**AC servo motor, 110 mm flange, 6 Nm**

**Who and why**
- For an industrial motion brand that sells motors and drives to builders of routers, lathes and packaging machines. A contract maker builds it.
- Customers replace worn motors and will not redrill machines or change cables.

**Ratings**
- 6 Nm continuous at 3000 rpm (nominally 1.8 kW), and 18 Nm in bursts.
- 220 V three-phase drive, rated 6 A, with about 210 V available at its output.
- Incremental encoder: 2500 lines, commutation signals, 5 V.
- Smooth at low speed; rotor balanced to G2.5 with half a key.

**Must fit**
- The common 110ST face: 110 mm square, pilot 95 h7 x 5 mm, four M8 screws on a 130 mm circle.
- Shaft end 19 h6 with its tip 55 mm ahead of the mounting face, 6 x 6 x 40 mm key, M6 thread in the end.
- Existing size 28 round plugs: 4-pin power, 15-pin encoder.

**Limits**
- At most 250 mm behind the mounting face and 120 mm above the shaft axis; otherwise inside the flange square.
- At most 8 kg.
- 600 N across the shaft at mid-key, 180 N along it either way.

**Environment and duty**
- IP65. Oil may reach the shaft from the machine side.
- No fan; the motor is bolted to a metal plate.
- Shaft end and open sockets must survive shipping and storage.

**Volume, cost, maker**
- 20,000 a year, middle-priced: cost matters, but a field failure costs more.
- Shorter motors with less torque will follow and should share most tooling.
- The maker is an electric-motor factory. It can pay for dedicated tools, but final assembly is by hand, so pieces must find their own position.

## Design

**What the ratings ask for**

- Power: 6 Nm x 314 rad/s = 1.88 kW.
- Winding: 6 Nm from 6 A means 1.0 Nm/A, which goes with 60 V per 1000 rpm. At 3000 rpm that is 180 V, leaving 30 V of the drive's 210 V for resistance and inductance.
- Shaft: 600 N acts 32.5 mm ahead of the mounting face.

**Torque inside a 110 mm square**

1. **Magnets on an inner rotor, with a 90 mm stack.** The wrapped rotor is 57 mm across. At 6 Nm the gap carries 6 / 0.0285 m / 0.0161 m² = 13 kPa, a modest load for a motor without a fan. A 60 mm stack would need 20 kPa.

2. **Twelve slots, eight poles, one coil on each tooth.** End turns are only 7 mm high. Coils that span several teeth would add roughly 15 mm at each end and use up nearly all the length in hand. Each coil has 28 turns of 1.12 mm wire, at 6 / 0.985 mm² = 6.1 A/mm². With 25 turns, 6 A would give only 6 x 25/28 = 5.4 Nm.

3. **Three rotor rows, each turned 5° on.** Eight poles and twelve slots cog every 15°, so three steps of 5° cancel the main ripple. Skewing the stator would do the same, but it twists the slots that the liners and winding needle must enter. Two pips on each core enter pockets in the next and set the angle without a jig.

4. **Magnets glued and wrapped in glass tape.** At 3000 rpm an 11.2 g magnet pulls outward with 0.0112 x 0.026 x 314² = 29 N. The 0.2 mm wrap backs up the glue and leaves a 0.5 mm air gap.

**A body that can be cut to length**

5. **An extruded tube between two castings.** A cast pot would need a new die for each torque. The 6063-T6 housing is sawn to 144 mm, and its ribs come free with the section. Four M5 x 160 screws run from the flange into the rear shield. At about 5 kN each they hold 4 x 5000 x 0.15 x 0.056 = 168 Nm by friction, against 18 Nm. A 2 mm dowel at each joint sets the angle.

6. **The stator is shrunk in, bonded and pinned.** The stack is 98.1 mm in a 98 mm seat. Hot aluminium outgrows steel, so the fit eases in service; retaining compound then carries torque and heat. It sees 18,000 / 49 / (π x 98 x 90) = 0.013 MPa. A pin in the housing guides a keyway along the whole stack, so a hand-lowered stator cannot go in at the wrong angle.

**Holding the shaft still while the housing grows**

7. **Lock the front bearing and let the rear one slide.** Bearing centres are 143 mm apart, and the load hangs 46.5 mm ahead of the front one. The front 6204 carries 600 x 189.5/143 = 795 N and the rear 6203 carries 195 N. A housing and shaft 60 K warmer differ by 11e-6 x 143 x 60 = 0.09 mm. Locking the rear would move the output end by that amount. A wave washer, 100 N at 2 mm, preloads both bearings.

8. **C45 shaft.** The highest nominal bending stress is in the 19.4 mm relief at the front bearing's shoulder: 27 Nm / 718 mm³ = 38 MPa. The key sees 18,000 / 9.5 / (34 x 2.5) = 22 MPa on its hub side.

**Encoder, leads and oil**

9. **The encoder sits outside the rear shield.** It can be replaced without opening the motor. It clamps to a 9 mm stub, and a spring plate stops its body from turning. At 8 N/mm, 0.3 mm of growth and tolerance puts 2.4 N on its bearings.

10. **Each socket stands over its own wires.** Phase leads of 1 mm² rise through a grommet into a block on the housing; the pins are rated 25 A. Fifteen signal wires run in a sleeved loop to the cover. Both have slack, so the socket or cover lifts off while still wired.

11. **Joints stop metal to metal.** Flat gaskets are squeezed 20%, whatever the screw torque. The bare contacts also earth the castings. O-rings seal both spigots, and a lip seal faces the machine's oil.

**How the pieces are made**

- Die-cast A380: flange, rear shield, encoder cover, connector block. They need draft, even walls and stock on machined faces.
- Stamped: M400-50A stator sheets, DX51D bearing plate.
- Sintered steel: rotor cores, with pips and magnet ribs pressed in.
- Turned: C45 shaft, 6061-T6 balance rings.
- Moulded: PBT-GF30 end insulators, nitrile dust caps, LDPE shaft sleeve.
- Die-cut: PET slot films, nitrile gaskets.
- Bought: bearings, seal, magnets, wire, encoder, sockets and fasteners.

**Order of assembly**

1. Bond the sheets; add insulators and liners; wind, wedge, connect and varnish.
2. Heat the housing to 180 °C, lower the stator in from the rear on its guide pin, and fit the second pin behind it.
3. Shrink the cores on the shaft at 280 °C; add rings and magnets, wrap, balance with putty and press on the rear bearing.
4. Clamp the front bearing in the flange, press in the rotor, fit circlip and seal.
5. Guide the rotor into the stator, add the rear shield and tighten the tie screws.
6. Fit earth lug and block; solder and close the power socket.
7. Hold the rotor with direct current, set the encoder's zero, plug in its lead and close the cover.
8. Add key and shaft sleeve, and shut the caps.

For service the encoder comes out from the rear. The tie screws' heads lie in the mounting face, so the motor must leave the machine before its bearings can be changed.

**Check against the brief**

The model that follows doesn't yet have the 31-turn winding, the chamfered counterbores or the shaft oil asked for below. The first two hold up its release.

- 6 Nm at 3000 rpm: to be tested. About 190 W of loss must leave through ribs and plate.
- 18 Nm: to be tested. On 210 V it is estimated to last only to about 2900 rpm, and with 31 turns to 2900 x 28/31 = 2600 rpm. Does the buyer need bursts above that?
- 6 A: met by calculation at 20 °C; missed hot, when weaker magnets need about 6.5 A, and about 20 A at peak. The coils need 28 x 6.5/6 = 30.3, so 31 turns, of thinner wire. Hot, that should draw 6.5 x 28/31 = 5.9 A; cold, it takes 180 x 31/28 = 199 V at 3000 rpm. Both lie close to what the drive can give, so full load at that speed must be tested hot for current and cold for voltage.
- Encoder: met, 2500 lines with commutation signals on 5 V.
- Smooth running: to be tested.
- G2.5: to be tested on each rotor, with half a key; each ring's cup takes 40 g mm of correction against a 15 g mm limit.
- Flange and shaft: met, drawn to the brief's sizes. The 19 mm diameter runs 48 mm back from the tip, past the whole key; the last 7 mm before the face is 20 mm, for the seal. The plugs' size and pin counts match; pin order and keying must be checked against the buyer's cables before release.
- Length: met, 219 mm of 250. Height: met, 103.7 mm of 120 with caps shut. The rest stays within 110 mm.
- Mass: met on paper. The budget is 6.7 kg and the present estimate 7.2 kg, under the limit of 8 kg; to be weighed.
- Shaft loads: stress is low. Trebled for the notch, 38 MPa is 114 MPa, against about 250 MPa for C45 in rotating bending. The front bearing, locked both ways, takes the 180 N. Bearing life under both loads has to be worked out, then tested.
- IP65 and shipping protection: to be tested. The sleeve leaves the 14.5 mm of shaft nearest the motor uncovered. Bare C45 rusts, so that length must get rust-preventive oil before packing.
- Shorter versions: met. Castings, sheet die and rear end stay; housing, shaft, cores, magnets, wrap, slot films and tie screws change length.
- Hand assembly: met with pips, dowels and keyway, except for two pieces. The rotor's magnets pull it against the stator until the spigot enters, in the last 6 mm, so a guiding fixture must be made. The encoder's zero is set by hand. A keyed hub would also need the cores set to the shaft by angle; will the buyer accept the setting by hand?
- Cost: not costed. Pieces, and tools spread over 20,000 a year, must be priced before release. The hot-folded slot liner is the least certain item.

One weak spot must go: the tie screws' counterbores have unbroken edges at the mounting face, which can cut a fitter's hand, so they must be chamfered. One stays open: the shaft sleeve has only 0.6° of draft and may stick in its mould, so the moulder must agree to it or the draft must grow.

design.py (build123d, millimetres) builds the pieces and their assembly, and ends with product, the parts list, where each made piece names the folder of its shop programs. Its other words: bodies: what moves as one, the first standing still; joins: how the copies of a body hold; joints: a tree, each at 0 in the pose drawn; cables: drawn only; order: each copy with the way it comes from, and how far; show: about six seconds of the product at work; stands: false if it is held, hung or bolted down; mounted: what a wall, door or bench holds; yearly: how many are made in a year; spec: the ratings, loads, sizes and flows of such a product; drives: what moves each axis; tools: tool points with their payload; tolerances: datums, sizes and fits that matter, by piece. Part 1 of 2:

FILE: design.py
"""AC servo motor, 110 mm flange: 6 Nm, 3000 rpm, 220 V, 6 A, with a 2500-line encoder.

The shaft lies along x, with the mounting face at x = 0. A station is a distance behind that face.
Pieces on the shaft's axis are built along their own z, with their y pointing up in the motor.
"""

import functools
from math import copysign, cos, radians, sin, sqrt, tan

from build123d import *


# ---------------------------------------------------------------- sizes
FRAME = 110
AXIS_HEIGHT = FRAME / 2
STACK = 90  # the 6 Nm length; each Nm less takes 15 off the stack and the housing
LEAD_IN = 0.5
STOCK = 0.6  # on the machined faces of the die castings
DRAFT = 1
CORE_DRAFT = 3
PITCH = {3: 0.5, 4: 0.7, 5: 0.8, 6: 1}
TAP_DRILL = {3: 2.5, 4: 3.3, 5: 4.2, 6: 5}
CLEAR = {3: 3.4, 4: 4.5, 5: 5.5}
GASKET_T, GASKET_GAP = 1.5, 1.2  # 60 Shore A, as cut, and as squeezed where metal meets metal
LIMITS = {"h6": (-13, 0), "k5": (2, 11), "s6": (35, 48), "M7": (-25, 0), "h7": (-35, 0)}  # ISO 286, in thousandths: shaft end, front journal, cores' seat, front bearing's seat, pilot

# Front flange: the face of the 110ST series, pilot 95 h7, four holes for M8
FLANGE_T, FLANGE_CORNER, FLANGE_CHAMFER, FLANGE_DRAFT = 12, 7, 0.4, 1.5
PILOT_D, PILOT_H, PILOT_BORE = 94.98, 5, 85
MOUNT_PCD, MOUNT_D = 130, 9
RECESS_FLOOR = 1
HUB_D, HUB_FACE = 59, -4.5
FLANGE_WEB = 3
FLANGE_RIBS, RIB_T, FLANGE_RIB_TOP = 6, 3, 14
POCKET_DEPTH, POCKET_FROM, POCKET_SKIN, POCKET_SPREAD = 8.5, 7, 2.3, 23  # wedges that thin the rims of both shields
HUB_POCKET_R, HUB_POCKET_W, HUB_POCKET_SPREAD = 20.7, 3.3, 22  # they keep the hub sound in the die; the support ring bridges them
CORNER_POCKETS = [(54, 49.5, 5), (62.8, 53.3, 3.8)]  # radius, angle, diameter
TIE_R, TIE_ANGLE, TIE_LENGTH = 56, 59, 160
TIE_BORE_D, TIE_BORE_DEPTH = 10, 6.5
DOWEL_AT, DOWEL_D, DOWEL_LENGTH, DOWEL_PLAY = (0, -52), 2, 8, 0.1

# Bearings (bore, outside, width), seal and circlip
FRONT_BEARING, FRONT_BEARING_AT = (20, 47, 14), 7  # 6204
REAR_BEARING = (17, 40, 12)  # 6203
FRONT_BEARING_END = FRONT_BEARING_AT + FRONT_BEARING[2]
FRONT_HUB_END = FRONT_BEARING_END - 0.3  # the outer ring stands proud, by 0.08 when all tolerances add up, so that the plate clamps it
FRONT_SEAT_R = (FRONT_BEARING[1] - 0.01) / 2  # M7
FRONT_HUB_D = 56
SEAL, SEAL_AT = (20, 35, 7), -4  # DIN 3760
SEAL_LAND_D = 31
SUPPORT_RING = (37, 46.9, 1.5)  # DIN 988: a hard, unbroken abutment for the outer ring
FRONT_SEAT_FLOOR = FRONT_BEARING_AT - SUPPORT_RING[2]
SEAL_TRACK_D = 19.97  # the bearing slips over it without scoring it
CIRCLIP_T, CIRCLIP_GROOVE_D, CIRCLIP_GROOVE_W, CIRCLIP_PLAY = 1.2, 19, 1.3, 0.06  # DIN 471, shaft 20
PLATE_D, PLATE_BORE, PLATE_T, PLATE_PCD, PLATE_SCREWS, PLATE_BOSS_D = 68, 41, 1.5, 57, 3, 8
WAVE_GAP, WAVE_T, WAVE_D, WAVE_BORE = 2, 0.5, 39, 33

# Housing
HOUSING_LENGTH = STACK + 54
HOUSING_HALF, NOTCH, TUBE_R = 54.5, 35.5, 54
GROOVES = [(3.5, 5.5), (7.5, 9.5), (11.5, 13.5), (15.5, 17.5), (19.5, 21.5), (23.5, 26.7), (29.2, 32.5)]  # from the middle of a side
TOP_BAND = 19.5
GROOVE_FLOOR_R, SHALLOW, DEEPEST = 53.5, 1.2, 9
NOTCH_GROOVES, NOTCH_GROOVE_DEPTH = [(46, 48), (50, 52)], 1
RIB_ROUND = 0.45
EXTRUDED_BORE, TIE_HOLE_D = 95.5, 6
REGISTER_D, REGISTER_DEPTH, STATOR_STOP_D = 99, 7, 97
SPIGOT_H, SPIGOT_WALL, SPIGOT_PLAY = 6, 3, 0.04
SPIGOT_R = (REGISTER_D - SPIGOT_PLAY) / 2
CORD, ORING_DEPTH, ORING_WIDTH, ORING_AT = 1.5, 1.15, 2.1, 3

# Rear shield
SHIELD_AT = FLANGE_T + HOUSING_LENGTH
SHIELD_T, SHIELD_ARM, SHIELD_CORNER_R, SHIELD_ROUND = 12, 36.5, 54.6, 1.5
SHIELD_FLOOR, REAR_HUB_D, REAR_HUB_H, SHIELD_RIBS = 8.5, 48, 7, 4
REAR_SEAT_FLOOR, SHAFT_HOLE_D = 9, 18
REAR_BEARING_AT = SHIELD_AT + REAR_SEAT_FLOOR - WAVE_GAP - REAR_BEARING[2]
SEAT_D, SEAT_H = 73.5, 2.5  # carries the encoder and centres the cover
COVER_SCREW_R, COVER_SCREW_ANGLE, COVER_BOSS_D, COVER_LUG_D = 47, 53, 8, 11

# Encoder cover
MOTOR_LENGTH = STACK + 129
COVER_AT = SHIELD_AT + SHIELD_T
COVER_LENGTH = MOTOR_LENGTH - COVER_AT
COVER_D, COVER_DRAFT, COVER_ROUND = 78.8, 0.7, 1.5
COVER_BORE, COVER_CORE_DRAFT, COVER_END_T = 74, 1.4, 2.5
COVER_RIM_D, COVER_RIM_T = 85, 5
COVER_RELIEF_R, COVER_RELIEF_W, COVER_GASKET_W = 44, 45, 3.2  # room for the gasket between the lugs
FIN_LENGTH, FIN_REACH, FIN_T, FIN_ROUND, FIN_ROOT = 41, 41.4, 2.8, 1.1, 0.6
FINS = (-13.3, 13.3, 19.7, 26)  # across each side, as a pinwheel
SIDE_PAD_W = 16.4
PAD_W, PAD_TOP, PAD_LENGTH, PAD_WALL = 40.8, 54, 44, 3
PAD_RAIL, PAD_HOLE_D = (8.5, 9.5), 25

# Connector block, and sockets of size 28
BLOCK, BLOCK_TOP, BLOCK_ROUND = 40, 78.5, 2.5
BLOCK_WALL, BLOCK_FLOOR, BLOCK_BOSS_D, BLOCK_SCREW_Y = 3, 4, 8, 11.5
BLOCK_FOOT, BLOCK_FOOT_ROUND = 32, 2  # stands on the housing, inside the gasket
WINDOW, WINDOW_SHIFT = (27, 14), 1
POWER_AT, SIGNAL_AT = SHIELD_AT - 21, SHIELD_AT + 35.5
LEAD_HOLE_AT, LEAD_HOLE_D, EARTH_AT = POWER_AT + 8, 10, POWER_AT - 3.5
GROMMET_BORE, GROMMET_D, GROMMET_LIP, GROMMET_WALL = 7.5, 12, 1.2, 5.4
SOCKET, SOCKET_T, SOCKET_ROUND, SOCKET_HOLES = 38, 3, 3, 30
SOCKET_GASKET_T, SOCKET_GAP = 1, 0.8  # as moulded, and as squeezed when the flange meets its four lands
BLOCK_H = BLOCK_TOP + SOCKET_GAP - HOUSING_HALF
SOCKET_LAND_D = 5.2  # bare metal round each screw, which also earths the shell
BARREL_D, NOSE_D, NOSE_FROM, SOCKET_H = 32, 33, 9, 22.4
SOCKET_BORE, TAIL_D, TAIL_H, INSERT_D, INSERT_TOP, CUP_END, PIN_TOP = 28, 24, 3, 21, 8, -7, 18
POWER_PIN_R, SIGNAL_PIN_RINGS = 6, ((8, 10), (3.5, 5))
LUG_T, LUG_REACH, LUG_H = 0.8, 6.5, 8

# Dust caps and shaft sleeve
CAP_D, CAP_FROM, CAP_RIM_D, CAP_T, CAP_GRIP = 35.5, 7.7, 39.5, 2, 0.8
CAP_RING, CAP_RING_DEPTH = (27, 32.5), 0.4
TAB_W, TAB_REACH, TAB_ANGLE = 10, 30, 12
STRAP_W, STRAP_T, STRAP_REACH, STRAP_BLEND = 8.5, 1.2, 23.6, 3
SLEEVE_LENGTH, SLEEVE_WALL, SLEEVE_DRAFT, SLEEVE_GRIP, SLEEVE_KEY_ROOM = 40.5, 1, 0.6, 0.5, 1.5
BEAD_AT, BEAD_W, BEAD_H = 2, 1.6, 0.24

# Shaft: end 19 h6 with a DIN 6885 key and an M6 hole
SHAFT_TIP, SHAFT_D, SHAFT_STEP = -55, 18.99, -7
KEY, KEY_LENGTH, KEY_FROM_TIP, KEYWAY_DEPTH, KEY_ANGLE = 6, 40, 2.5, 3.5, 50
KEYWAY_W = 5.97  # P9
END_THREAD = (6, 22, 26)  # size, depth of thread, depth of hole
JOURNAL_FIT, CORE_FIT, RING_FIT, STUB_PLAY = 0.01, 0.035, 0.05, 0.02  # bearings (k5), cores (s6), balance rings, encoder
FRONT_SHOULDER_D, COLLAR_D, CORE_BORE, REAR_RING_BORE, REAR_SHOULDER_D, NECK_D, STUB_D = 26.5, 27, 24, 23, 22, 14, 9  # each part passes freely to its own seat
RELIEF_W, RELIEF_DEPTH = 2, 0.3
STUB_THREAD = (4, 10, 13)
CENTRES = {4: (6.7, 4.3, 3.2), 6: (9.6, 6.4, 5)}  # DIN 332-D by thread: mouth of the 60 degree seat, counterbore, its depth

# Stator: twelve slots, a coil on each tooth
STACK_AT = FLANGE_T + (HOUSING_LENGTH - STACK) / 2
STACK_END = STACK_AT + STACK
SHEET = 0.5
SHEETS = round(STACK / SHEET)
STATOR_D, STATOR_FIT, STATOR_BORE = 98, 0.1, 58  # shrunk in with a retaining compound for 200 C, which holds and carries the heat when the fit eases
SLOTS, TOOTH_W, SLOT_MOUTH, SLOT_FROM, SLOT_TO, SLOT_ROUND = 12, 8, 3, 31, 43.3, 1.5
HALF_SLOT = 180 / SLOTS
PIN_D, PIN_LENGTH, PIN_SUNK = 4, 8, 0.1  # two pins under the connector block
GUIDE_PIN = (0, STACK_END - 7.5)  # across, station: fitted first, near the seat's mouth, and the stack's keyway runs on it
STOP_PIN = (6.5, STACK_END + 0.3 + PIN_D / 2)  # fitted last, behind the stack
KEYING, KEYING_ROUND = (4.05, 2.7), 0.5  # each sheet's notch; together they make a keyway from end to end
LINER_T, LINER_ROUND, LINER_MOUTH = 0.25, 0.5, 3.2  # its lips lie under the tooth tips, and leave this much open for the winding needle
WEDGE_T, WEDGE_W, WEDGE_PROUD = 0.5, 7.5, 1.5  # it laps both lips: 2.9 of creepage from copper to iron
WEDGE_AT = SLOT_FROM + LINER_T
SEPARATOR_T, SEPARATOR_PROUD = 0.5, 1  # stands between the two phases of a slot, and past their end turns
SEPARATOR_W = SLOT_TO - LINER_T - WEDGE_AT - WEDGE_T
INSULATOR_D, INSULATOR_T, INSULATOR_H, INSULATOR_WALL = 92.4, 2.5, 10, 1.7
HORN = (29.3, 30.8, 9)  # from, to, width: keeps an end turn out of the bore
WOUND_LENGTH = STACK + 2 * INSULATOR_T
COIL_FROM, COIL_TO, COIL_GAP, END_TURN = 31.7, 41.3, 0.4, 7
PHASE_R, COIL_END_ANGLE, JUMPER_RISE = (33.5, 36.5, 39.5), 4, 6
JUMPER_D, LEAD_D, SIGNAL_D = 1.6, 1.7, 1
TURNS, WIRE_D = 28, 1.12  # IEC 60317 wire, grade 2 enamel

# Rotor: eight poles in three rows, each turned on against cogging
POLES, ROWS, SKEW = 8, 3, 5
ROW = STACK / ROWS
CORE_D, CORE_RIB_W, CORE_RIB_H = 49, 2, 0.8
PIP_R, PIP_D, PIP_H, PIP_DRAFT, PIP_PLAY = 18, 5, 1.5, 10, 0.2  # two opposite pips enter the next core's pockets, and turn it on by the skew
MAGNET_W, MAGNET_T, MAGNET_EDGE, MAGNET_LENGTH, GLUE = 16.4, 3.8, 1.5, ROW - 0.2, 0.05
ROTOR_D = CORE_D + 2 * MAGNET_T
WRAP_T, WRAP_LAP = 0.2, 4
RING_T, RING_RECESS, RING_CUP = 10, (44, 2), (50, 4)  # diameter, depth: room for the pips, and a cup that takes 40 g mm of balancing putty

# Encoder
ENCODER_SEAT = SHIELD_AT + SHIELD_T + SEAT_H
ENCODER_D, ENCODER_LIFT, ENCODER_H, BOARD_T = 48, 4, 20, 1.6
ENCODER_AT = ENCODER_SEAT + ENCODER_LIFT
HUB_AT, ENCODER_HUB_LENGTH, HUB_END_T = ENCODER_AT - 1, 27, 3
HUB_FLATS, HUB_FLATS_H = 12, 4  # a spanner turns the hub to the winding's zero, and holds it while its screw is tightened
SHAFT_END = HUB_AT + ENCODER_HUB_LENGTH - HUB_END_T - 1
SPRING_T, SPRING_PCD, SPRING_W = 0.3, 60, 20
SPRING_RING, SPRING_NECK, SPRING_PAD_D, SPRING_PAD_H, SPRING_RIVET_D = (36, 46), 10, 5, 1, 2  # four quarter arcs bend between the two pads and the two tabs: 8 N a mm along the shaft
SPRING_PADS = [(0, way * sum(SPRING_RING) / 4) for way in (1, -1)]
LID_WALL, LID_SKIRT, LID_H, LID_DOME = 1, 6, 5.5, (18, 11)  # the encoder's cap: nothing that turns is open to the wires
HEADER, HEADER_Y, WAYS, WAY_PITCH = (21.5, 4.6, 5), -15.5, 15, 1.25
PLUG_FROM, PLUG_H = 1, 6.5
LOOM_R, LOOM_FROM, LOOM_TO, LOOM_BORE, LOOM_WALL = 28, 205, 150, 7.2, 0.4  # a sleeve keeps the fifteen wires as one lead

BOTTOM = (Align.CENTER, Align.CENTER, Align.MIN)
TOP = (Align.CENTER, Align.CENTER, Align.MAX)


# ---------------------------------------------------------------- helpers
def slope(degrees):
    return tan(radians(degrees))


def polar(r, degrees):
    return r * cos(radians(degrees)), r * sin(radians(degrees))


def turned_by(point, degrees):
    c, s = polar(1, degrees)
    return (point[0] * c - point[1] * s, point[0] * s + point[1] * c, *point[2:])


def circle_of(r, count, start=0):
    return [polar(r, start + k * 360 / count) for k in range(count)]


def rounding(before, corner, after):
    """Start, middle and end of the arc that rounds a corner (x, y, radius)."""
    at = Vector(corner[:2])
    u, v = ((Vector(p[:2]) - at).normalized() for p in (before, after))
    half = radians(u.get_angle(v)) / 2
    return at + u * (corner[2] / tan(half)), at + (u + v).normalized() * (corner[2] / sin(half) - corner[2]), at + v * (corner[2] / tan(half))


def outline(corners, plane=Plane.XY):
    """A sketch through corners (x, y), or (x, y, radius) where they are rounded."""
    if sum(a[0] * b[1] - b[0] * a[1] for a, b in zip(corners, corners[1:] + corners[:1])) < 0:
        corners = corners[::-1]
    turns = [rounding(corners[k - 1], c, corners[(k + 1) % len(corners)]) if c[2:] else (Vector(c),) for k, c in enumerate(corners)]
    edges = []
    for turn, following in zip(turns, turns[1:] + turns[:1]):
        edges += [Edge.make_three_point_arc(*turn)] if turn[1:] else []
        edges.append(Edge.make_line(turn[-1], following[0]))
    with BuildSketch(plane) as sketch:
        add(Face(Wire(edges)))
    return sketch.sketch


def half_section(corners):
    """A sketch to revolve about z, through corners (radius, z)."""
    return outline(corners, Plane.XZ)


def ring_section(bore, outside, z0, z1):
    return half_section([(bore / 2, z0), (outside / 2, z0), (outside / 2, z1), (bore / 2, z1)])


def bored(contour):
    """The room inside a contour (radius, z)."""
    return half_section([(0, contour[0][1]), *contour, (0, contour[-1][1])])


def turned_off(contour):
    """All that lies outside a contour (radius, z) which ends on a face."""
    return half_section([*contour, (FRAME, contour[-1][1]), (FRAME, contour[0][1])])


@functools.cache
def hole(d, depth, core=None, core_depth=None, mouth=0.3):
    """What a hole takes out, from z = 0 down: a chamfered mouth, the thread or reamed part, and the drilled core below."""
    wall = [(d / 2 + mouth, 0), (d / 2, -mouth)] if mouth else [(d / 2, 0)]
    below = [(core / 2, -depth), (core / 2, -core_depth)] if core else []
    with BuildPart() as part:
        revolve(bored([*wall, (d / 2, -depth), *below]), Axis.Z)
    return part.part


@functools.cache
def cored(d, depth, nose=None):
    """A core pin with its draft, from z = 0 down."""
    with BuildPart() as part:
        revolve(bored([(d / 2, 0), (d / 2 - depth * slope(CORE_DRAFT), -depth, *[nose] * bool(nose))]), Axis.Z)
    return part.part


def tapped(size, depth, drilled=None):
    return hole(size, depth, drilled and TAP_DRILL[size], drilled)


@functools.cache
def socket_seat():
    """What is milled out under a socket's flange at z = 0: the gasket's room, round four lands."""
    with BuildPart() as part:
        Box(2 * SOCKET, 2 * SOCKET, SOCKET_GAP, align=TOP)
        with Locations(*SOCKET_CORNERS):
            Cylinder(SOCKET_LAND_D / 2, SOCKET_GAP, align=TOP, mode=Mode.SUBTRACT)
    return part.part


def rim_pockets(reach):
    """The cores that thin a square rim, from z = 0 up: in each side a long wedge, and a short one that stops before the tie screw."""
    edge = FRAME / 2 - POCKET_SKIN
    with BuildPart() as part:
        with BuildSketch():
            for end in reach:
                tip = copysign(POCKET_FROM, end)
                with PolarLocations(0, 4):
                    add(outline([(edge, tip, 1.15), (edge, end, 1.5), (edge - abs(end - tip) * slope(POCKET_SPREAD), end, 1.5)]))
        extrude(amount=POCKET_DEPTH + STOCK, taper=CORE_DRAFT + 0.5)
    return part.part


def facing(z, way):
    """The plane of a face at z that looks up (1) or down (-1)."""
    return Plane((0, 0, z), x_dir=(1, 0, 0), z_dir=(0, 0, way))


def spots(points, z, way=1):
    """Places for holes in that face, at the piece's own (x, y)."""
    return [facing(z, way).location * Pos(x, y * way) for x, y in points]


MOUNT_HOLES = circle_of(MOUNT_PCD / 2, 4, 45)
TIE_HOLES = circle_of(TIE_R, 4, TIE_ANGLE)
PLATE_HOLES = circle_of(PLATE_PCD / 2, PLATE_SCREWS, 90)
COVER_HOLES = circle_of(COVER_SCREW_R, 4, COVER_SCREW_ANGLE)
SPRING_HOLES = circle_of(SPRING_PCD / 2, 2)
SOCKET_CORNERS = [(i * SOCKET_HOLES / 2, j * SOCKET_HOLES / 2) for i, j in ((1, 1), (-1, 1), (-1, -1), (1, -1))]
BLOCK_HOLES = [(0, BLOCK_SCREW_Y), (0, -BLOCK_SCREW_Y)]
POWER_PINS = [polar(POWER_PIN_R, a) for a in (180, 270, 0, 90)]  # 1 earth, 2 U, 3 V, 4 W
SIGNAL_PINS = sorted((p for r, n in SIGNAL_PIN_RINGS for p in circle_of(r, n, 9)), key=lambda p: p[1])
PLATE_THREAD, COVER_THREAD, SOCKET_THREAD = (4, 8, 10), (4, 8.5, 10), (3, 6.8, 8.3)
DOWEL_SEAT = (DOWEL_D, DOWEL_LENGTH / 2, DOWEL_D - 0.2, DOWEL_LENGTH / 2 + 1)


# ---------------------------------------------------------------- front flange
PILOT_CONTOUR = [(PILOT_D / 2 - LEAD_IN, -PILOT_H), (PILOT_D / 2, LEAD_IN - PILOT_H), (PILOT_D / 2, 0)]
FRONT_SPIGOT_CONTOUR = [(SPIGOT_R - LEAD_IN, FLANGE_T + SPIGOT_H), (SPIGOT_R, FLANGE_T + SPIGOT_H - LEAD_IN), (SPIGOT_R, FLANGE_T)]
SEAL_CONTOUR = [(SEAL[1] / 2 + LEAD_IN, HUB_FACE), (SEAL[1] / 2, HUB_FACE + LEAD_IN), (SEAL[1] / 2, SEAL_AT + SEAL[2]), (SEAL_LAND_D / 2, SEAL_AT + SEAL[2])]
FRONT_SEAT_CONTOUR = [
    (FRONT_SEAT_R + LEAD_IN, FRONT_HUB_END), (FRONT_SEAT_R, FRONT_HUB_END - LEAD_IN), (FRONT_SEAT_R, FRONT_SEAT_FLOOR),
    (SEAL_LAND_D / 2, FRONT_SEAT_FLOOR), (SEAL_LAND_D / 2, HUB_FACE),
]


@functools.cache
def flange_casting():
    """The flange as it leaves the die, parted at the mounting face."""
    lean, web, hub_top, spigot_top = slope(CORE_DRAFT), RECESS_FLOOR + FLANGE_WEB, FRONT_HUB_END + STOCK, FLANGE_T + SPIGOT_H
    pocket_r, land = SPIGOT_R - SPIGOT_WALL, SEAL_AT + SEAL[2]
    with BuildPart() as part:
        with BuildSketch(Plane.XY.offset(-STOCK)):
            RectangleRounded(FRAME, FRAME, FLANGE_CORNER)
        extrude(amount=FLANGE_T + 2 * STOCK, taper=FLANGE_DRAFT)
        Cylinder(PILOT_D / 2, 2 * FRAME, mode=Mode.SUBTRACT)
        # pilot ring, recess, hub and bearing seat, and the spigot for the housing
        revolve(half_section([
            (SEAL[1] / 2 - 0.3, HUB_FACE), (HUB_D / 2, HUB_FACE, 0.5), (HUB_D / 2 + 0.4, RECESS_FLOOR, 1.5),
            (PILOT_BORE / 2 - 0.5, RECESS_FLOOR, 1.5), (PILOT_BORE / 2, -PILOT_H, 0.5), (PILOT_D / 2 + 0.4, -PILOT_H), (PILOT_D / 2 + 0.7, -STOCK, 0.55), (SPIGOT_R + 0.7, -STOCK),
            (SPIGOT_R + 0.7, FLANGE_T), (SPIGOT_R + 0.4, spigot_top), (pocket_r, spigot_top), (pocket_r - lean * (spigot_top - web), web, 1.5),
            (FRONT_HUB_D / 2 + lean * (hub_top - web), web, 1.5), (FRONT_HUB_D / 2, hub_top),
            (FRONT_BEARING[1] / 2 - 0.3, hub_top), (FRONT_BEARING[1] / 2 - 1.1, FRONT_SEAT_FLOOR + STOCK, 1),
            (SEAL_LAND_D / 2 - 0.4, FRONT_SEAT_FLOOR + STOCK), (SEAL_LAND_D / 2 - 0.7, land - STOCK), (SEAL[1] / 2 - 0.8, land - STOCK, 1),
        ]), Axis.Z)
        # ribs and screw bosses behind the web
        with BuildSketch(Plane.XY.offset(web - 1)):
            with PolarLocations((FRONT_HUB_D / 2 + pocket_r) / 2, FLANGE_RIBS, 90):
                Rectangle(pocket_r - FRONT_HUB_D / 2 + 4, RIB_T + 1)
        extrude(amount=FLANGE_RIB_TOP - web + 1, taper=CORE_DRAFT)
        with Locations(*[(x, y, web - 1) for x, y in PLATE_HOLES]):
            Cone(PLATE_BOSS_D / 2 + 0.6, PLATE_BOSS_D / 2, hub_top - web + 1, align=BOTTOM)
        # cored holes, and pockets that thin the hub and the rim
        with BuildSketch(facing(FRONT_BEARING_AT + 1, -1)):
            for k in range(FLANGE_RIBS):
                SlotArc(Edge.make_three_point_arc(*[polar(HUB_POCKET_R, 90 + k * 360 / FLANGE_RIBS + way * HUB_POCKET_SPREAD) for way in (-1, 0, 1)]), HUB_POCKET_W)
        extrude(amount=FRONT_BEARING_AT + 1 - HUB_FACE - FLANGE_WEB, taper=CORE_DRAFT + 0.5, mode=Mode.SUBTRACT)
        with Locations(*spots(MOUNT_HOLES, -STOCK, -1)):
            add(cored(MOUNT_D - 0.4, FLANGE_T + 2 * STOCK), mode=Mode.SUBTRACT)
        with Locations(*spots(TIE_HOLES, -STOCK, -1)):
            add(cored(TIE_BORE_D - 0.5, TIE_BORE_DEPTH, 1), mode=Mode.SUBTRACT)
        with Locations(facing(FLANGE_T + STOCK, -1)):
            add(rim_pockets((-36, 21.5)), mode=Mode.SUBTRACT)
        for r, angle, d in CORNER_POCKETS:
            with Locations(*spots(circle_of(r, 4, angle), FLANGE_T + STOCK)):
                add(cored(d, POCKET_DEPTH + STOCK, 1), mode=Mode.SUBTRACT)
    return part.part


def make_front_flange():
    with BuildPart() as part:
        add(flange_casting())
        revolve(turned_off(PILOT_CONTOUR), Axis.Z, mode=Mode.SUBTRACT)
        revolve(turned_off(FRONT_SPIGOT_CONTOUR), Axis.Z, mode=Mode.SUBTRACT)
        revolve(ring_section(2 * (SPIGOT_R - ORING_DEPTH), FRAME, FLANGE_T + ORING_AT - ORING_WIDTH / 2, FLANGE_T + ORING_AT + ORING_WIDTH / 2), Axis.Z, mode=Mode.SUBTRACT)
        for z in (0, FLANGE_T):
            chamfer(part.faces().filter_by_position(Axis.Z, z - 0.01, z + 0.01).filter_by(Plane.XY).sort_by(SortBy.AREA)[-1].outer_wire().edges(), FLANGE_CHAMFER)
        split(bisect_by=Plane.XY.offset(FRONT_HUB_END), keep=Keep.BOTTOM)
        revolve(bored(FRONT_SEAT_CONTOUR), Axis.Z, mode=Mode.SUBTRACT)
        revolve(bored(SEAL_CONTOUR), Axis.Z, mode=Mode.SUBTRACT)
        with Locations(*spots(MOUNT_HOLES, 0, -1)):
            add(hole(MOUNT_D, FLANGE_T), mode=Mode.SUBTRACT)
        with Locations(*spots(TIE_HOLES, 0, -1)):
            add(hole(TIE_BORE_D, TIE_BORE_DEPTH, CLEAR[5], FLANGE_T, mouth=0), mode=Mode.SUBTRACT)
        with Locations(*spots(PLATE_HOLES, FRONT_HUB_END)):
            add(tapped(*PLATE_THREAD), mode=Mode.SUBTRACT)
        with Locations(*spots([DOWEL_AT], FLANGE_T)):
            add(hole(*DOWEL_SEAT), mode=Mode.SUBTRACT)
    return part.part


# ---------------------------------------------------------------- housing
STATOR_SEAT_END = STACK_END - FLANGE_T + 1
HOUSING_CONTOUR = [  # from the rear, as the stator goes in: the rear register, the stator's seat and stop, and the front register
    (REGISTER_D / 2 + LEAD_IN, HOUSING_LENGTH), (REGISTER_D / 2, HOUSING_LENGTH - 2 * LEAD_IN), (REGISTER_D / 2, STATOR_SEAT_END + 2), (STATOR_D / 2, STATOR_SEAT_END),
    (STATOR_D / 2, STACK_AT - FLANGE_T), (STATOR_STOP_D / 2, STACK_AT - FLANGE_T), (STATOR_STOP_D / 2, REGISTER_DEPTH + 2),
    (REGISTER_D / 2, REGISTER_DEPTH), (REGISTER_D / 2, 2 * LEAD_IN), (REGISTER_D / 2 + LEAD_IN, 0),
]
DOWEL_HOLE = (DOWEL_D + DOWEL_PLAY, DOWEL_LENGTH / 2 + 1)
# holes in the top band, (across, along)
HOUSING_TAPS = [*[(y, POWER_AT - FLANGE_T) for _, y in BLOCK_HOLES], (0, EARTH_AT - FLANGE_T)]
HOUSING_PIN_HOLES = [(across, station - FLANGE_T) for across, station in (GUIDE_PIN, STOP_PIN)]
HOUSING_LEAD_HOLE, TOP_WALL = (0, LEAD_HOLE_AT - FLANGE_T), 9


def housing_corners():
    """The extrusion's outline, one side after the other: (x, y, radius), and after each side a notch down to the tube."""
    sides = []
    for turn in (0, 90, 180, 270):  # the underside repeats the sides
        grooves = sorted((min(s * a, s * b), max(s * a, s * b)) for a, b in GROOVES for s in (1, -1) if turn != 90 or a >= TOP_BAND)
        face = []
        for a, b in grooves:
            middle = (a + b) / 2
            over_tie_hole = abs(middle - TIE_HOLES[-1][1]) < TIE_HOLE_D
            depth = SHALLOW if over_tie_hole else min(max(HOUSING_HALF - sqrt(GROOVE_FLOOR_R**2 - middle**2), SHALLOW), DEEPEST)
            face += [(HOUSING_HALF, a), (HOUSING_HALF - depth, a), (HOUSING_HALF - depth, b), (HOUSING_HALF, b)]
        wall = [p for a, b in NOTCH_GROOVES for p in ((a, NOTCH), (a, NOTCH - NOTCH_GROOVE_DEPTH), (b, NOTCH - NOTCH_GROOVE_DEPTH), (b, NOTCH))]
        wall = [(NOTCH_GROOVES[0][0] - 2, NOTCH - NOTCH_GROOVE_DEPTH), (NOTCH_GROOVES[0][0] - 2, NOTCH), *wall, (HOUSING_HALF, NOTCH)]
        root = (sqrt(TUBE_R**2 - (NOTCH - NOTCH_GROOVE_DEPTH) ** 2), NOTCH - NOTCH_GROOVE_DEPTH)
        side = [(root[0], -root[1]), *[(x, -y, RIB_ROUND) for x, y in wall], *[(*p, RIB_ROUND) for p in face + wall[::-1]], root]
        sides.append([turned_by(p, turn) for p in side])
    return sides


def make_housing():
    with BuildPart() as part:
        with BuildSketch():
            Circle(TUBE_R)
            Rectangle(2 * FRAME, 2 * (NOTCH - NOTCH_GROOVE_DEPTH), mode=Mode.SUBTRACT)
            Rectangle(2 * (NOTCH - NOTCH_GROOVE_DEPTH), 2 * FRAME, mode=Mode.SUBTRACT)
            add(outline([corner for side in housing_corners() for corner in side]))
            with Locations(*TIE_HOLES):
                Circle(TIE_HOLE_D / 2, mode=Mode.SUBTRACT)
        extrude(amount=HOUSING_LENGTH)
        revolve(bored(HOUSING_CONTOUR), Axis.Z, mode=Mode.SUBTRACT)
        with Locations(*spots([DOWEL_AT], 0, -1), *spots([DOWEL_AT], HOUSING_LENGTH)):
            add(hole(*DOWEL_HOLE, mouth=0), mode=Mode.SUBTRACT)
        with Locations(*[Location((x, HOUSING_HALF, z), (-90, 0, 0)) for x, z in HOUSING_TAPS]):
            add(tapped(4, TOP_WALL), mode=Mode.SUBTRACT)
        for (x, z), d in [(HOUSING_LEAD_HOLE, LEAD_HOLE_D), *[(at, PIN_D) for at in HOUSING_PIN_HOLES]]:
            with Locations(Location((x, HOUSING_HALF, z), (-90, 0, 0))):
                add(hole(d, TOP_WALL), mode=Mode.SUBTRACT)
    return part.part


# ---------------------------------------------------------------- rear shield
REAR_SPIGOT_CONTOUR = [(SPIGOT_R - LEAD_IN, -SPIGOT_H), (SPIGOT_R, LEAD_IN - SPIGOT_H), (SPIGOT_R, 0)]
REAR_SEAT_R = (REAR_BEARING[1] + JOURNAL_FIT) / 2  # the outer ring slides here
REAR_SEAT_CONTOUR = [
    (REAR_SEAT_R + LEAD_IN, -REAR_HUB_H), (REAR_SEAT_R, LEAD_IN - REAR_HUB_H), (REAR_SEAT_R, REAR_SEAT_FLOOR),
    (SHAFT_HOLE_D / 2, REAR_SEAT_FLOOR), (SHAFT_HOLE_D / 2, SHIELD_T + SEAT_H),
]
SEAT_CONTOUR = [(SEAT_D / 2 - LEAD_IN, SHIELD_T + SEAT_H), (SEAT_D / 2, SHIELD_T + SEAT_H - LEAD_IN), (SEAT_D / 2, SHIELD_T)]


@functools.cache
def shield_casting():
    """The rear shield as it leaves the die, parted at its front face."""
    lean, pocket_r, back = slope(CORE_DRAFT), SPIGOT_R - SPIGOT_WALL, SHIELD_T + SEAT_H + STOCK
    with BuildPart() as part:
        with BuildSketch(Plane.XY.offset(-STOCK)) as plate:
            Rectangle(FRAME, 2 * SHIELD_ARM)
            Rectangle(2 * SHIELD_ARM, FRAME)
            Circle(SHIELD_CORNER_R)
            fillet(plate.vertices(), SHIELD_ROUND)
        extrude(amount=SHIELD_T + 2 * STOCK, taper=1.5 * DRAFT)
        Cylinder(SPIGOT_R - 1, 2 * FRAME, mode=Mode.SUBTRACT)
        # spigot, pocket, bearing hub and encoder seat
        revolve(half_section([
            (SPIGOT_R + 0.7, 0), (SPIGOT_R + 0.4, -SPIGOT_H), (pocket_r, -SPIGOT_H), (pocket_r - lean * (SHIELD_FLOOR + SPIGOT_H), SHIELD_FLOOR, 1.5),
            (REAR_HUB_D / 2 + lean * (SHIELD_FLOOR + REAR_HUB_H), SHIELD_FLOOR, 1.5), (REAR_HUB_D / 2, -REAR_HUB_H), (REAR_SEAT_R - 0.3, -REAR_HUB_H),
            (REAR_SEAT_R - 1, REAR_SEAT_FLOOR - STOCK, 1), (SHAFT_HOLE_D / 2 - 0.3, REAR_SEAT_FLOOR - STOCK), (SHAFT_HOLE_D / 2 - 0.7, back),
            (SEAT_D / 2 + 0.4, back), (SEAT_D / 2 + 0.6, SHIELD_T + STOCK, 0.8), (SPIGOT_R + 0.7, SHIELD_T + STOCK),
        ]), Axis.Z)
        with BuildSketch(Plane.XY.offset(1)):
            with PolarLocations((REAR_HUB_D / 2 + pocket_r) / 2, SHIELD_RIBS, COVER_SCREW_ANGLE):
                Rectangle(pocket_r - REAR_HUB_D / 2 + 3, RIB_T)
        extrude(amount=SHIELD_FLOOR, taper=-CORE_DRAFT)
        with Locations(*[(x, y, 0) for x, y in COVER_HOLES]):
            Cone(COVER_BOSS_D / 2, COVER_BOSS_D / 2 + lean * (SHIELD_FLOOR + 2), SHIELD_FLOOR + 2, align=BOTTOM)
        with Locations((0, 0, -STOCK)):
            add(rim_pockets((33.5, -23.5)), mode=Mode.SUBTRACT)
        with Locations(*spots(TIE_HOLES, SHIELD_T + STOCK)):
            add(cored(TAP_DRILL[5] - 0.3, POCKET_DEPTH), mode=Mode.SUBTRACT)
        with Locations(*spots(COVER_HOLES, SHIELD_T + STOCK)):
            add(cored(TAP_DRILL[4] - 0.1, POCKET_DEPTH), mode=Mode.SUBTRACT)
    return part.part


def make_rear_shield():
    with BuildPart() as part:
        add(shield_casting())
        revolve(turned_off(REAR_SPIGOT_CONTOUR), Axis.Z, mode=Mode.SUBTRACT)
        revolve(ring_section(2 * (SPIGOT_R - ORING_DEPTH), FRAME, -ORING_AT - ORING_WIDTH / 2, -ORING_AT + ORING_WIDTH / 2), Axis.Z, mode=Mode.SUBTRACT)
        split(bisect_by=Plane.XY.offset(SHIELD_T + SEAT_H), keep=Keep.BOTTOM)
        revolve(turned_off(SEAT_CONTOUR), Axis.Z, mode=Mode.SUBTRACT)
        revolve(bored(REAR_SEAT_CONTOUR), Axis.Z, mode=Mode.SUBTRACT)
        with Locations(*spots(TIE_HOLES, SHIELD_T)):
            add(tapped(5, SHIELD_T), mode=Mode.SUBTRACT)
        with Locations(*spots(COVER_HOLES, SHIELD_T)):
            add(tapped(*COVER_THREAD), mode=Mode.SUBTRACT)
        with Locations(*spots(SPRING_HOLES, SHIELD_T + SEAT_H)):
            add(tapped(3, SHIELD_T), mode=Mode.SUBTRACT)
        with Locations(*spots([DOWEL_AT], 0, -1)):
            add(hole(*DOWEL_SEAT), mode=Mode.SUBTRACT)
    return part.part


# ---------------------------------------------------------------- encoder cover
PAD_CENTRE = SIGNAL_AT - COVER_AT
COVER_BLADES = [  # (side, across, width, reach); the socket's pad takes the place of those on top, but for the last
    (turn, across, width, FIN_REACH) for turn in (0, 90, 180, 270) for across, width in [(0, SIDE_PAD_W), *[(a, FIN_T) for a in FINS]] if turn != 90 or across > PAD_W / 2
]


def cover_rim():
    """The outline of the cover's foot, with its four screw lugs."""
    with BuildSketch() as sketch:
        Circle(COVER_RIM_D / 2)
        with PolarLocations(COVER_SCREW_R - 3, 4, COVER_SCREW_ANGLE):
            SlotCenterToCenter(6, COVER_LUG_D)
        fillet([v for v in sketch.vertices() if abs(Vector(v).length - COVER_RIM_D / 2) < 1e-4], 2)
    return sketch.sketch


def cover_room():
    """The mouth of the room under the socket's pad, between two rails for its screws."""
    half, roof = PAD_W / 2 - PAD_WALL, PAD_TOP - PAD_WALL
    inner, under = PAD_W / 2 - PAD_RAIL[0], PAD_TOP - PAD_RAIL[1]
    side = [(half, 0, 2), (half, under, 2), (inner, under, 1), (inner, roof, 2)]
    return outline(side + [(-x, *rest) for x, *rest in side[::-1]])


@functools.cache
def cover_casting():
    """The cover as it leaves the die, parted at its foot."""
    foot = Plane.XY.offset(-STOCK)
    with BuildPart() as part:
        with BuildSketch(foot):
            Circle(COVER_D / 2)
        extrude(amount=COVER_LENGTH + STOCK, taper=COVER_DRAFT)
        # a flat pad and four fins on each side
        root = COVER_BORE / 2 - 10
        for length, blades in ((FIN_LENGTH, COVER_BLADES), (PAD_LENGTH, [(90, 0, PAD_W, PAD_TOP + SOCKET_GAP + 1.5 * STOCK)])):
            with BuildSketch(foot):
                for turn, across, width, reach in blades:
                    with Locations(Rot(0, 0, turn) * Pos((reach + root) / 2, across)):
                        RectangleRounded(reach - root, width, FIN_ROUND)
            extrude(amount=length + STOCK, taper=COVER_DRAFT)
        drum = part.faces().sort_by(SortBy.AREA)[-1]
        fillet([e for e in drum.edges() if 0 < e.center().Z < PAD_LENGTH + 0.1], FIN_ROOT)
        fillet(part.edges().sort_by(Axis.Z)[-1], COVER_ROUND)
        with BuildSketch(foot):
            add(cover_rim())
        extrude(amount=COVER_RIM_T + STOCK, taper=2 * DRAFT)
        depth = COVER_LENGTH - COVER_END_T
        revolve(bored([(COVER_BORE / 2, -STOCK), (COVER_BORE / 2 - (depth + STOCK) * slope(COVER_CORE_DRAFT), depth, COVER_ROUND)]), Axis.Z, mode=Mode.SUBTRACT)
        with BuildSketch(foot):
            add(cover_room())
        extrude(amount=PAD_LENGTH + STOCK - COVER_END_T, taper=COVER_CORE_DRAFT, mode=Mode.SUBTRACT)
    return part.part


def make_encoder_cover():
    with BuildPart() as part:
        add(cover_casting())
        split(bisect_by=Plane.XY, keep=Keep.TOP)
        split(bisect_by=Plane.XZ.offset(-PAD_TOP - SOCKET_GAP), keep=Keep.TOP)
        with BuildSketch():
            Circle(COVER_RELIEF_R)
            Rectangle(COVER_RELIEF_W, FRAME, align=(Align.CENTER, Align.MIN))
        extrude(amount=GASKET_GAP, mode=Mode.SUBTRACT)
        with Locations(*spots(COVER_HOLES, COVER_RIM_T)):
            add(hole(CLEAR[4], COVER_RIM_T, mouth=0), mode=Mode.SUBTRACT)
        with Locations(Location((0, PAD_TOP + SOCKET_GAP, PAD_CENTRE), (-90, 0, 0))):
            add(socket_seat(), mode=Mode.SUBTRACT)
            add(hole(PAD_HOLE_D, SOCKET_GAP + PAD_RAIL[1] + 2, mouth=0), mode=Mode.SUBTRACT)
            with Locations(*SOCKET_CORNERS):
                add(tapped(*SOCKET_THREAD), mode=Mode.SUBTRACT)
    return part.part


def make_cover_gasket():
    with BuildPart() as part:
        with BuildSketch():
            for inset, mode in ((0, Mode.ADD), (COVER_GASKET_W, Mode.SUBTRACT)):
                x, y = PAD_W / 2 - inset, PAD_TOP - inset
                Circle(COVER_BORE / 2 + COVER_GASKET_W - inset, mode=mode)
                add(outline([(x, 0), (x, y, 1), (-x, y, 1), (-x, 0)]), mode=mode)
        extrude(amount=GASKET_T)
    return part.part


# ---------------------------------------------------------------- connector block
@functools.cache
def block_casting():
    """The block as it leaves the die, parted at its top."""
    top = facing(BLOCK_H + STOCK, -1)
    with BuildPart() as part:
        with BuildSketch(top):
            RectangleRounded(BLOCK, BLOCK, BLOCK_ROUND)
        extrude(amount=BLOCK_H + 2 * STOCK, taper=DRAFT)
        with BuildSketch(top) as room:
            Rectangle(BLOCK - 2 * BLOCK_WALL, BLOCK - 2 * BLOCK_WALL)
            with Locations(*[(x * 1.2, y * 1.2) for x, y in SOCKET_CORNERS]):
                RectangleRounded(BLOCK_BOSS_D + 0.4 * SOCKET_HOLES / 2, BLOCK_BOSS_D + 0.4 * SOCKET_HOLES / 2, BLOCK_BOSS_D / 2, mode=Mode.SUBTRACT)
            fillet([v for v in room.vertices() if abs(max(abs(v.X), abs(v.Y)) - BLOCK / 2 + BLOCK_WALL) < 1e-4], 1.8)
        extrude(amount=BLOCK_H + STOCK - BLOCK_FLOOR, taper=2 * DRAFT, mode=Mode.SUBTRACT)
        fillet(part.edges().filter_by_position(Axis.Z, BLOCK_FLOOR - 0.01, BLOCK_FLOOR + 0.01), 0.6)
        with BuildSketch(facing(BLOCK_FLOOR, -1)):
            with Locations((WINDOW_SHIFT, 0)):
                RectangleRounded(WINDOW[0] + 0.4, WINDOW[1] + 0.4, WINDOW[1] / 2 - 1)
        extrude(amount=BLOCK_FLOOR + STOCK, taper=CORE_DRAFT, mode=Mode.SUBTRACT)
    return part.part


def make_connector_block():
    with BuildPart() as part:
        add(block_casting())
        split(bisect_by=Plane.XY, keep=Keep.TOP)
        split(bisect_by=Plane.XY.offset(BLOCK_H), keep=Keep.BOTTOM)
        with BuildSketch():
            Rectangle(FRAME, FRAME)
            RectangleRounded(BLOCK_FOOT, BLOCK_FOOT, BLOCK_FOOT_ROUND, mode=Mode.SUBTRACT)
        extrude(amount=GASKET_GAP, mode=Mode.SUBTRACT)
        with Locations(*spots(BLOCK_HOLES, BLOCK_FLOOR)):
            add(hole(CLEAR[4], BLOCK_FLOOR, mouth=0), mode=Mode.SUBTRACT)
        with Locations((0, 0, BLOCK_H)):
            add(socket_seat(), mode=Mode.SUBTRACT)
        with Locations(*spots(SOCKET_CORNERS, BLOCK_H)):
            add(tapped(*SOCKET_THREAD), mode=Mode.SUBTRACT)
    return part.part


def make_block_gasket():
    with BuildPart() as part:
        with BuildSketch():
            RectangleRounded(BLOCK - 1, BLOCK - 1, BLOCK_ROUND)
            RectangleRounded(BLOCK_FOOT + 0.6, BLOCK_FOOT + 0.6, BLOCK_FOOT_ROUND, mode=Mode.SUBTRACT)
        extrude(amount=GASKET_T)
    return part.part


# ---------------------------------------------------------------- stator
def slot_half_width(reach, inset=0):
    """Half a slot's width at that reach from the axis, between teeth with parallel sides."""
    return reach * slope(HALF_SLOT) - (TOOTH_W / 2 + inset) / cos(radians(HALF_SLOT))


def slot_corners():
    """One slot about the x axis, open to the bore."""
    side = [(STATOR_BORE / 2 - 2, SLOT_MOUTH / 2), (SLOT_FROM, SLOT_MOUTH / 2), (SLOT_FROM, slot_half_width(SLOT_FROM), LINER_ROUND), (SLOT_TO, slot_half_width(SLOT_TO), SLOT_ROUND)]
    return side + [(x, -y, *rest) for x, y, *rest in side[::-1]]


def make_stator_lamination():
    with BuildPart() as part:
        with BuildSketch():
            Circle((STATOR_D + STATOR_FIT) / 2)
            Circle(STATOR_BORE / 2, mode=Mode.SUBTRACT)
            with PolarLocations(0, SLOTS, HALF_SLOT):
                add(outline(slot_corners()), mode=Mode.SUBTRACT)
            with Locations((0, STATOR_D / 2)):
                RectangleRounded(KEYING[0], 2 * KEYING[1], KEYING_ROUND, mode=Mode.SUBTRACT)
        extrude(amount=SHEET)
    return part.part


@functools.cache
def make_end_insulator():
    lean, r = slope(DRAFT) * (INSULATOR_H - INSULATOR_T), INSULATOR_D / 2
    with BuildPart() as part:
        revolve(half_section([
            (HORN[0] - 0.1, 0), (r, 0), (r - slope(DRAFT) * INSULATOR_H, INSULATOR_H), (r - INSULATOR_WALL + lean, INSULATOR_H),
            (r - INSULATOR_WALL, INSULATOR_T, 0.5), (HORN[0] - 0.1, INSULATOR_T),
        ]), Axis.Z)
        with BuildSketch():
            with PolarLocations(0, SLOTS, HALF_SLOT):
                add(outline(slot_corners()))
        extrude(amount=INSULATOR_T, mode=Mode.SUBTRACT)
        with BuildSketch(Plane.XY.offset(INSULATOR_T)):
            with PolarLocations((HORN[0] + HORN[1]) / 2, SLOTS):
                RectangleRounded(HORN[1] - HORN[0], HORN[2], 0.5)
        extrude(amount=INSULATOR_H - INSULATOR_T - 1, taper=DRAFT)
    return part.part


def liner_face(inset):
    """From the floor's corner to the lip's edge: the liner's face on the iron, or the one that lies inset from it."""
    floor, tips = SLOT_TO - inset, SLOT_FROM + inset
    return [(floor, slot_half_width(floor, inset), SLOT_ROUND - inset), (tips, slot_half_width(tips, inset), LINER_ROUND - inset), (tips, LINER_MOUTH / 2)]


def make_slot_liner():
    """Folded film: it lies on the slot's floor and flanks, and turns in under both tooth tips."""
    side = liner_face(0) + liner_face(LINER_T)[::-1]
    with BuildPart() as part:
        extrude(outline(side + [(x, -y, *rest) for x, y, *rest in side[::-1]]), amount=WOUND_LENGTH)
    return part.part


def make_slot_wedge():
    with BuildPart() as part:
        with BuildSketch():
            RectangleRounded(WEDGE_W, WOUND_LENGTH + 2 * WEDGE_PROUD, WEDGE_PROUD)
        extrude(amount=WEDGE_T)
    return part.part

def make_phase_separator():
    """It reaches from the wedge to the liner's floor."""
    with BuildPart() as part:
        with BuildSketch():
            RectangleRounded(SEPARATOR_W, WOUND_LENGTH + 2 * (END_TURN + SEPARATOR_PROUD), WEDGE_PROUD)
        extrude(amount=SEPARATOR_T)
    return part.part


def make_coil():
    """x runs outward along the tooth."""
    # The turns are drawn as the room they fill
    with BuildPart() as part:
        for reach in (COIL_FROM, COIL_TO):
            with BuildSketch(Plane.YZ.offset(reach)):
                RectangleRounded(2 * (reach * slope(HALF_SLOT) - COIL_GAP), WOUND_LENGTH + 2 * END_TURN, 5.5)
        loft(ruled=True)
        Box(2 * FRAME, TOOTH_W + 2 * LINER_T, WOUND_LENGTH, mode=Mode.SUBTRACT)
    return part.part


# ---------------------------------------------------------------- rotor
JOURNAL_R, REAR_JOURNAL_R, CORE_SEAT_R = (FRONT_BEARING[0] + JOURNAL_FIT) / 2, (REAR_BEARING[0] + JOURNAL_FIT) / 2, (CORE_BORE + CORE_FIT) / 2
COLLAR_R, REAR_RING_SEAT_R, STUB_R = (COLLAR_D + RING_FIT) / 2, (REAR_RING_BORE + RING_FIT) / 2, (STUB_D - STUB_PLAY) / 2
RING_SEAT = RING_T - RING_CUP[1] + 1
COLLAR_AT, REAR_RING_SEAT_END, REAR_JOURNAL_END = STACK_AT - RING_SEAT, STACK_END + RING_SEAT, REAR_BEARING_AT + REAR_BEARING[2] + 1
SHAFT_FRONT = [  # from the tip to the collar
    (SHAFT_D / 2 - 1, SHAFT_TIP), (SHAFT_D / 2, SHAFT_TIP + 1), (SHAFT_D / 2, SHAFT_STEP), (JOURNAL_R, SHAFT_STEP + 1), (JOURNAL_R, FRONT_BEARING_END),
    (FRONT_SHOULDER_D / 2 - 0.3, FRONT_BEARING_END), (FRONT_SHOULDER_D / 2, FRONT_BEARING_END + 0.3), (FRONT_SHOULDER_D / 2, COLLAR_AT - 1), (COLLAR_R, COLLAR_AT),
]
SHAFT_REAR = [  # from the encoder's end to the collar
    (STUB_R - LEAD_IN, SHAFT_END), (STUB_R, SHAFT_END - LEAD_IN), (STUB_R, HUB_AT), (NECK_D / 2 - LEAD_IN, HUB_AT), (NECK_D / 2, HUB_AT - LEAD_IN),
    (NECK_D / 2, REAR_JOURNAL_END), (REAR_JOURNAL_R - LEAD_IN, REAR_JOURNAL_END), (REAR_JOURNAL_R, REAR_JOURNAL_END - 1), (REAR_JOURNAL_R, REAR_BEARING_AT),
    (REAR_SHOULDER_D / 2 - LEAD_IN, REAR_BEARING_AT), (REAR_SHOULDER_D / 2, REAR_BEARING_AT - LEAD_IN), (REAR_SHOULDER_D / 2, REAR_RING_SEAT_END + 2), (REAR_RING_SEAT_R, REAR_RING_SEAT_END),
    (REAR_RING_SEAT_R, STACK_END + 1), (CORE_SEAT_R, STACK_END - 1), (CORE_SEAT_R, STACK_AT), (COLLAR_R - 0.3, STACK_AT), (COLLAR_R, STACK_AT - 0.3),
]
CIRCLIP_AT = FRONT_BEARING_AT - CIRCLIP_T - CIRCLIP_PLAY
SHAFT_GROOVES = [  # (floor radius, from, to): the circlip's, and a relief at each ground shoulder
    (CIRCLIP_GROOVE_D / 2, CIRCLIP_AT, CIRCLIP_AT + CIRCLIP_GROOVE_W), (JOURNAL_R - RELIEF_DEPTH, FRONT_BEARING_END - RELIEF_W, FRONT_BEARING_END),
    (CORE_SEAT_R - RELIEF_DEPTH, STACK_AT, STACK_AT + RELIEF_W), (REAR_JOURNAL_R - RELIEF_DEPTH, REAR_BEARING_AT, REAR_BEARING_AT + RELIEF_W),
]
KEY_AT, KEYWAY_FLOOR = SHAFT_TIP + KEY_FROM_TIP + KEY_LENGTH / 2, round(SHAFT_D) / 2 - KEYWAY_DEPTH


def centre_hole(size, depth, drilled):
    """A 60 degree seat for the centre, a counterbore that keeps the thread clear of it, and the tapped hole, from z = 0 down."""
    mouth, bore, sunk = CENTRES[size]
    seat, core = (mouth - bore) / 2 / slope(30), TAP_DRILL[size]
    with BuildPart() as part:
        revolve(bored([(mouth / 2, 0), (bore / 2, -seat), (bore / 2, -sunk), (size / 2, -sunk), (size / 2, -depth), (core / 2, -depth), (core / 2, -drilled)]), Axis.Z)
    return part.part


def make_shaft():
    with BuildPart() as part:
        revolve(bored(SHAFT_FRONT + SHAFT_REAR[::-1]), Axis.Z)
        for floor, start, end in [(SEAL_TRACK_D / 2, SHAFT_STEP, CIRCLIP_AT), *SHAFT_GROOVES]:
            revolve(ring_section(2 * floor, FRAME, start, end), Axis.Z, mode=Mode.SUBTRACT)
        with BuildSketch(Plane.YZ.offset(KEYWAY_FLOOR)):
            with Locations((0, KEY_AT)):
                SlotCenterToCenter(KEY_LENGTH - KEY, KEYWAY_W, rotation=90)
        extrude(amount=KEY, mode=Mode.SUBTRACT)
        for thread, end in ((END_THREAD, facing(SHAFT_TIP, -1)), (STUB_THREAD, facing(SHAFT_END, 1))):
            with Locations(end):
                add(centre_hole(*thread), mode=Mode.SUBTRACT)
    return part.part


def make_key():
    """DIN 6885 A; x is its height."""
    with BuildPart() as part:
        with BuildSketch(Plane.YZ):
            SlotOverall(KEY_LENGTH, KEY, rotation=90)
        extrude(amount=KEY)
        chamfer(part.edges().group_by(Axis.X)[0] + part.edges().group_by(Axis.X)[-1], 0.3)
    return part.part


def core_section(bore):
    """A rotor core's section, with the ribs that place the magnets."""
    with BuildSketch() as sketch:
        Circle(CORE_D / 2)
        with PolarLocations(CORE_D / 2, POLES, 180 / POLES):
            RectangleRounded(2 * CORE_RIB_H, CORE_RIB_W, 0.4)
        Circle(bore / 2, mode=Mode.SUBTRACT)
    return sketch.sketch


def core_blank(bore):
    """The core as pressed: pips on its back, pockets in its front. It is the same after half a turn, and so in balance."""
    with BuildPart() as part:
        extrude(core_section(bore), amount=ROW)
        for z, turn, d, high, mode in ((ROW, SKEW, PIP_D, PIP_H, Mode.ADD), (0, 0, PIP_D + PIP_PLAY, PIP_H + 0.3, Mode.SUBTRACT)):
            with Locations(*[(x, y, z) for x, y in circle_of(PIP_R, 2, turn)]):
                Cone(d / 2, d / 2 - high * slope(PIP_DRAFT), high, align=BOTTOM, mode=mode)
    return part.part


CORE_CONTOUR = [(CORE_BORE / 2 + LEAD_IN, 0), (CORE_BORE / 2, LEAD_IN), (CORE_BORE / 2, ROW)]


def make_rotor_core():
    with BuildPart() as part:
        add(core_blank(CORE_BORE))
        revolve(bored(CORE_CONTOUR), Axis.Z, mode=Mode.SUBTRACT)
    return part.part


def make_magnet():
    r, half = CORE_D / 2 + GLUE, MAGNET_W / 2
    foot = sqrt(r**2 - half**2)
    with BuildPart() as part:
        with BuildSketch():
            with BuildLine():
                ThreePointArc((foot, -half), (r, 0), (foot, half))
                Line((foot, half), (foot + MAGNET_EDGE, half))
                ThreePointArc((foot + MAGNET_EDGE, half), (ROTOR_D / 2, 0), (foot + MAGNET_EDGE, -half))
                Line((foot + MAGNET_EDGE, -half), (foot, -half))
            make_face()
        extrude(amount=MAGNET_LENGTH / 2, both=True)
    return part.part


def make_magnet_wrap():
    with BuildPart() as part:
        revolve(ring_section(ROTOR_D + 0.02, ROTOR_D + 2 * WRAP_T, 0, STACK + 2 * WRAP_LAP), Axis.Z)
    return part.part


RING_RIM = [(ROTOR_D / 2 - LEAD_IN, 0), (ROTOR_D / 2, LEAD_IN), (ROTOR_D / 2, RING_T)]


def ring_inside(bore):
    """From the face that lies on the cores: the recess, the bore with its lead-in, and the cup."""
    (recess_d, recess), (cup_d, cup) = RING_RECESS, RING_CUP
    return [
        (recess_d / 2, 0), (recess_d / 2, recess), (bore / 2 + LEAD_IN, recess), (bore / 2, recess + LEAD_IN),
        (bore / 2, RING_T - cup), (cup_d / 2, RING_T - cup), (cup_d / 2, RING_T),
    ]


def balance_ring(bore):
    with BuildPart() as part:
        revolve(half_section(ring_inside(bore) + RING_RIM[::-1]), Axis.Z)
    return part.part


def make_balance_ring():
    return balance_ring(COLLAR_D)


def make_rear_balance_ring():
    return balance_ring(REAR_RING_BORE)


def make_bearing_plate():
    with BuildPart() as part:
        with BuildSketch():
            Circle(PLATE_D / 2)
            Circle(PLATE_BORE / 2, mode=Mode.SUBTRACT)
            with Locations(*PLATE_HOLES):
                Circle(CLEAR[4] / 2, mode=Mode.SUBTRACT)
        extrude(amount=PLATE_T)
    return part.part


# ---------------------------------------------------------------- caps and sleeve
SQUEEZE = (SOCKET_GASKET_T - SOCKET_GAP) / 2
CAP_BORE = NOSE_D - CAP_GRIP


def cap_strap(top, under):
    """The strap from the cap's top to the gasket's underside; it widens into the cap's rim."""
    start, inner = 2.5 - CAP_RIM_D / 2, STRAP_T - STRAP_REACH
    with BuildPart() as part:
        extrude(outline([
            (start, top), (-STRAP_REACH, top, 4.2), (-STRAP_REACH, under, 2.4), (start, under),
            (start, SQUEEZE), (inner, SQUEEZE, 1.2), (inner, top - STRAP_T, 3), (start, top - STRAP_T),
        ], Plane.YZ), amount=STRAP_W, both=True)
        with BuildSketch(Plane.XY.offset(under)) as plan:
            Circle(CAP_RIM_D / 2 - 0.5)
            Rectangle(STRAP_W, STRAP_REACH + 1, align=(Align.CENTER, Align.MAX))
            fillet(plan.vertices().group_by(Axis.Y)[1], STRAP_BLEND)
        extrude(amount=top - under, mode=Mode.INTERSECT)
    return part.part


@functools.cache
def make_dust_cap():
    """Cap, pull tab, strap and the socket's gasket in one moulding; z = 0 is the underside of the socket's flange."""
    top, under = SOCKET_H + CAP_T, SQUEEZE - SOCKET_GASKET_T
    with BuildPart() as part:
        revolve(half_section([
            (0, SOCKET_H), (CAP_BORE / 2, SOCKET_H), (CAP_BORE / 2, CAP_FROM), (CAP_D / 2, CAP_FROM), (CAP_D / 2, SOCKET_H), (CAP_RIM_D / 2, SOCKET_H, 0.5),
            (CAP_RIM_D / 2, top, 0.5), (CAP_RING[1] / 2, top), (CAP_RING[1] / 2 - 0.3, top - CAP_RING_DEPTH), (CAP_RING[0] / 2 + 0.3, top - CAP_RING_DEPTH), (CAP_RING[0] / 2, top), (0, top),
        ]), Axis.Z)
        with BuildSketch(Plane.XY.offset(SOCKET_H)):
            add(outline([(TAB_W / 2 + 2, CAP_RING[1] / 2), (TAB_W / 2 - 1, TAB_REACH, 4), (1 - TAB_W / 2, TAB_REACH, 4), (-TAB_W / 2 - 2, CAP_RING[1] / 2)]), rotation=-TAB_ANGLE)
        extrude(amount=CAP_T)
        add(cap_strap(top, under))
        with BuildSketch(Plane.XY.offset(under)):
            RectangleRounded(SOCKET, SOCKET, SOCKET_ROUND)
            Circle(CAP_BORE / 2, mode=Mode.SUBTRACT)
            with Locations(*SOCKET_CORNERS):
                Circle(SOCKET_LAND_D / 2 + 0.1, mode=Mode.SUBTRACT)
        extrude(amount=SOCKET_GASKET_T)
    return part.part
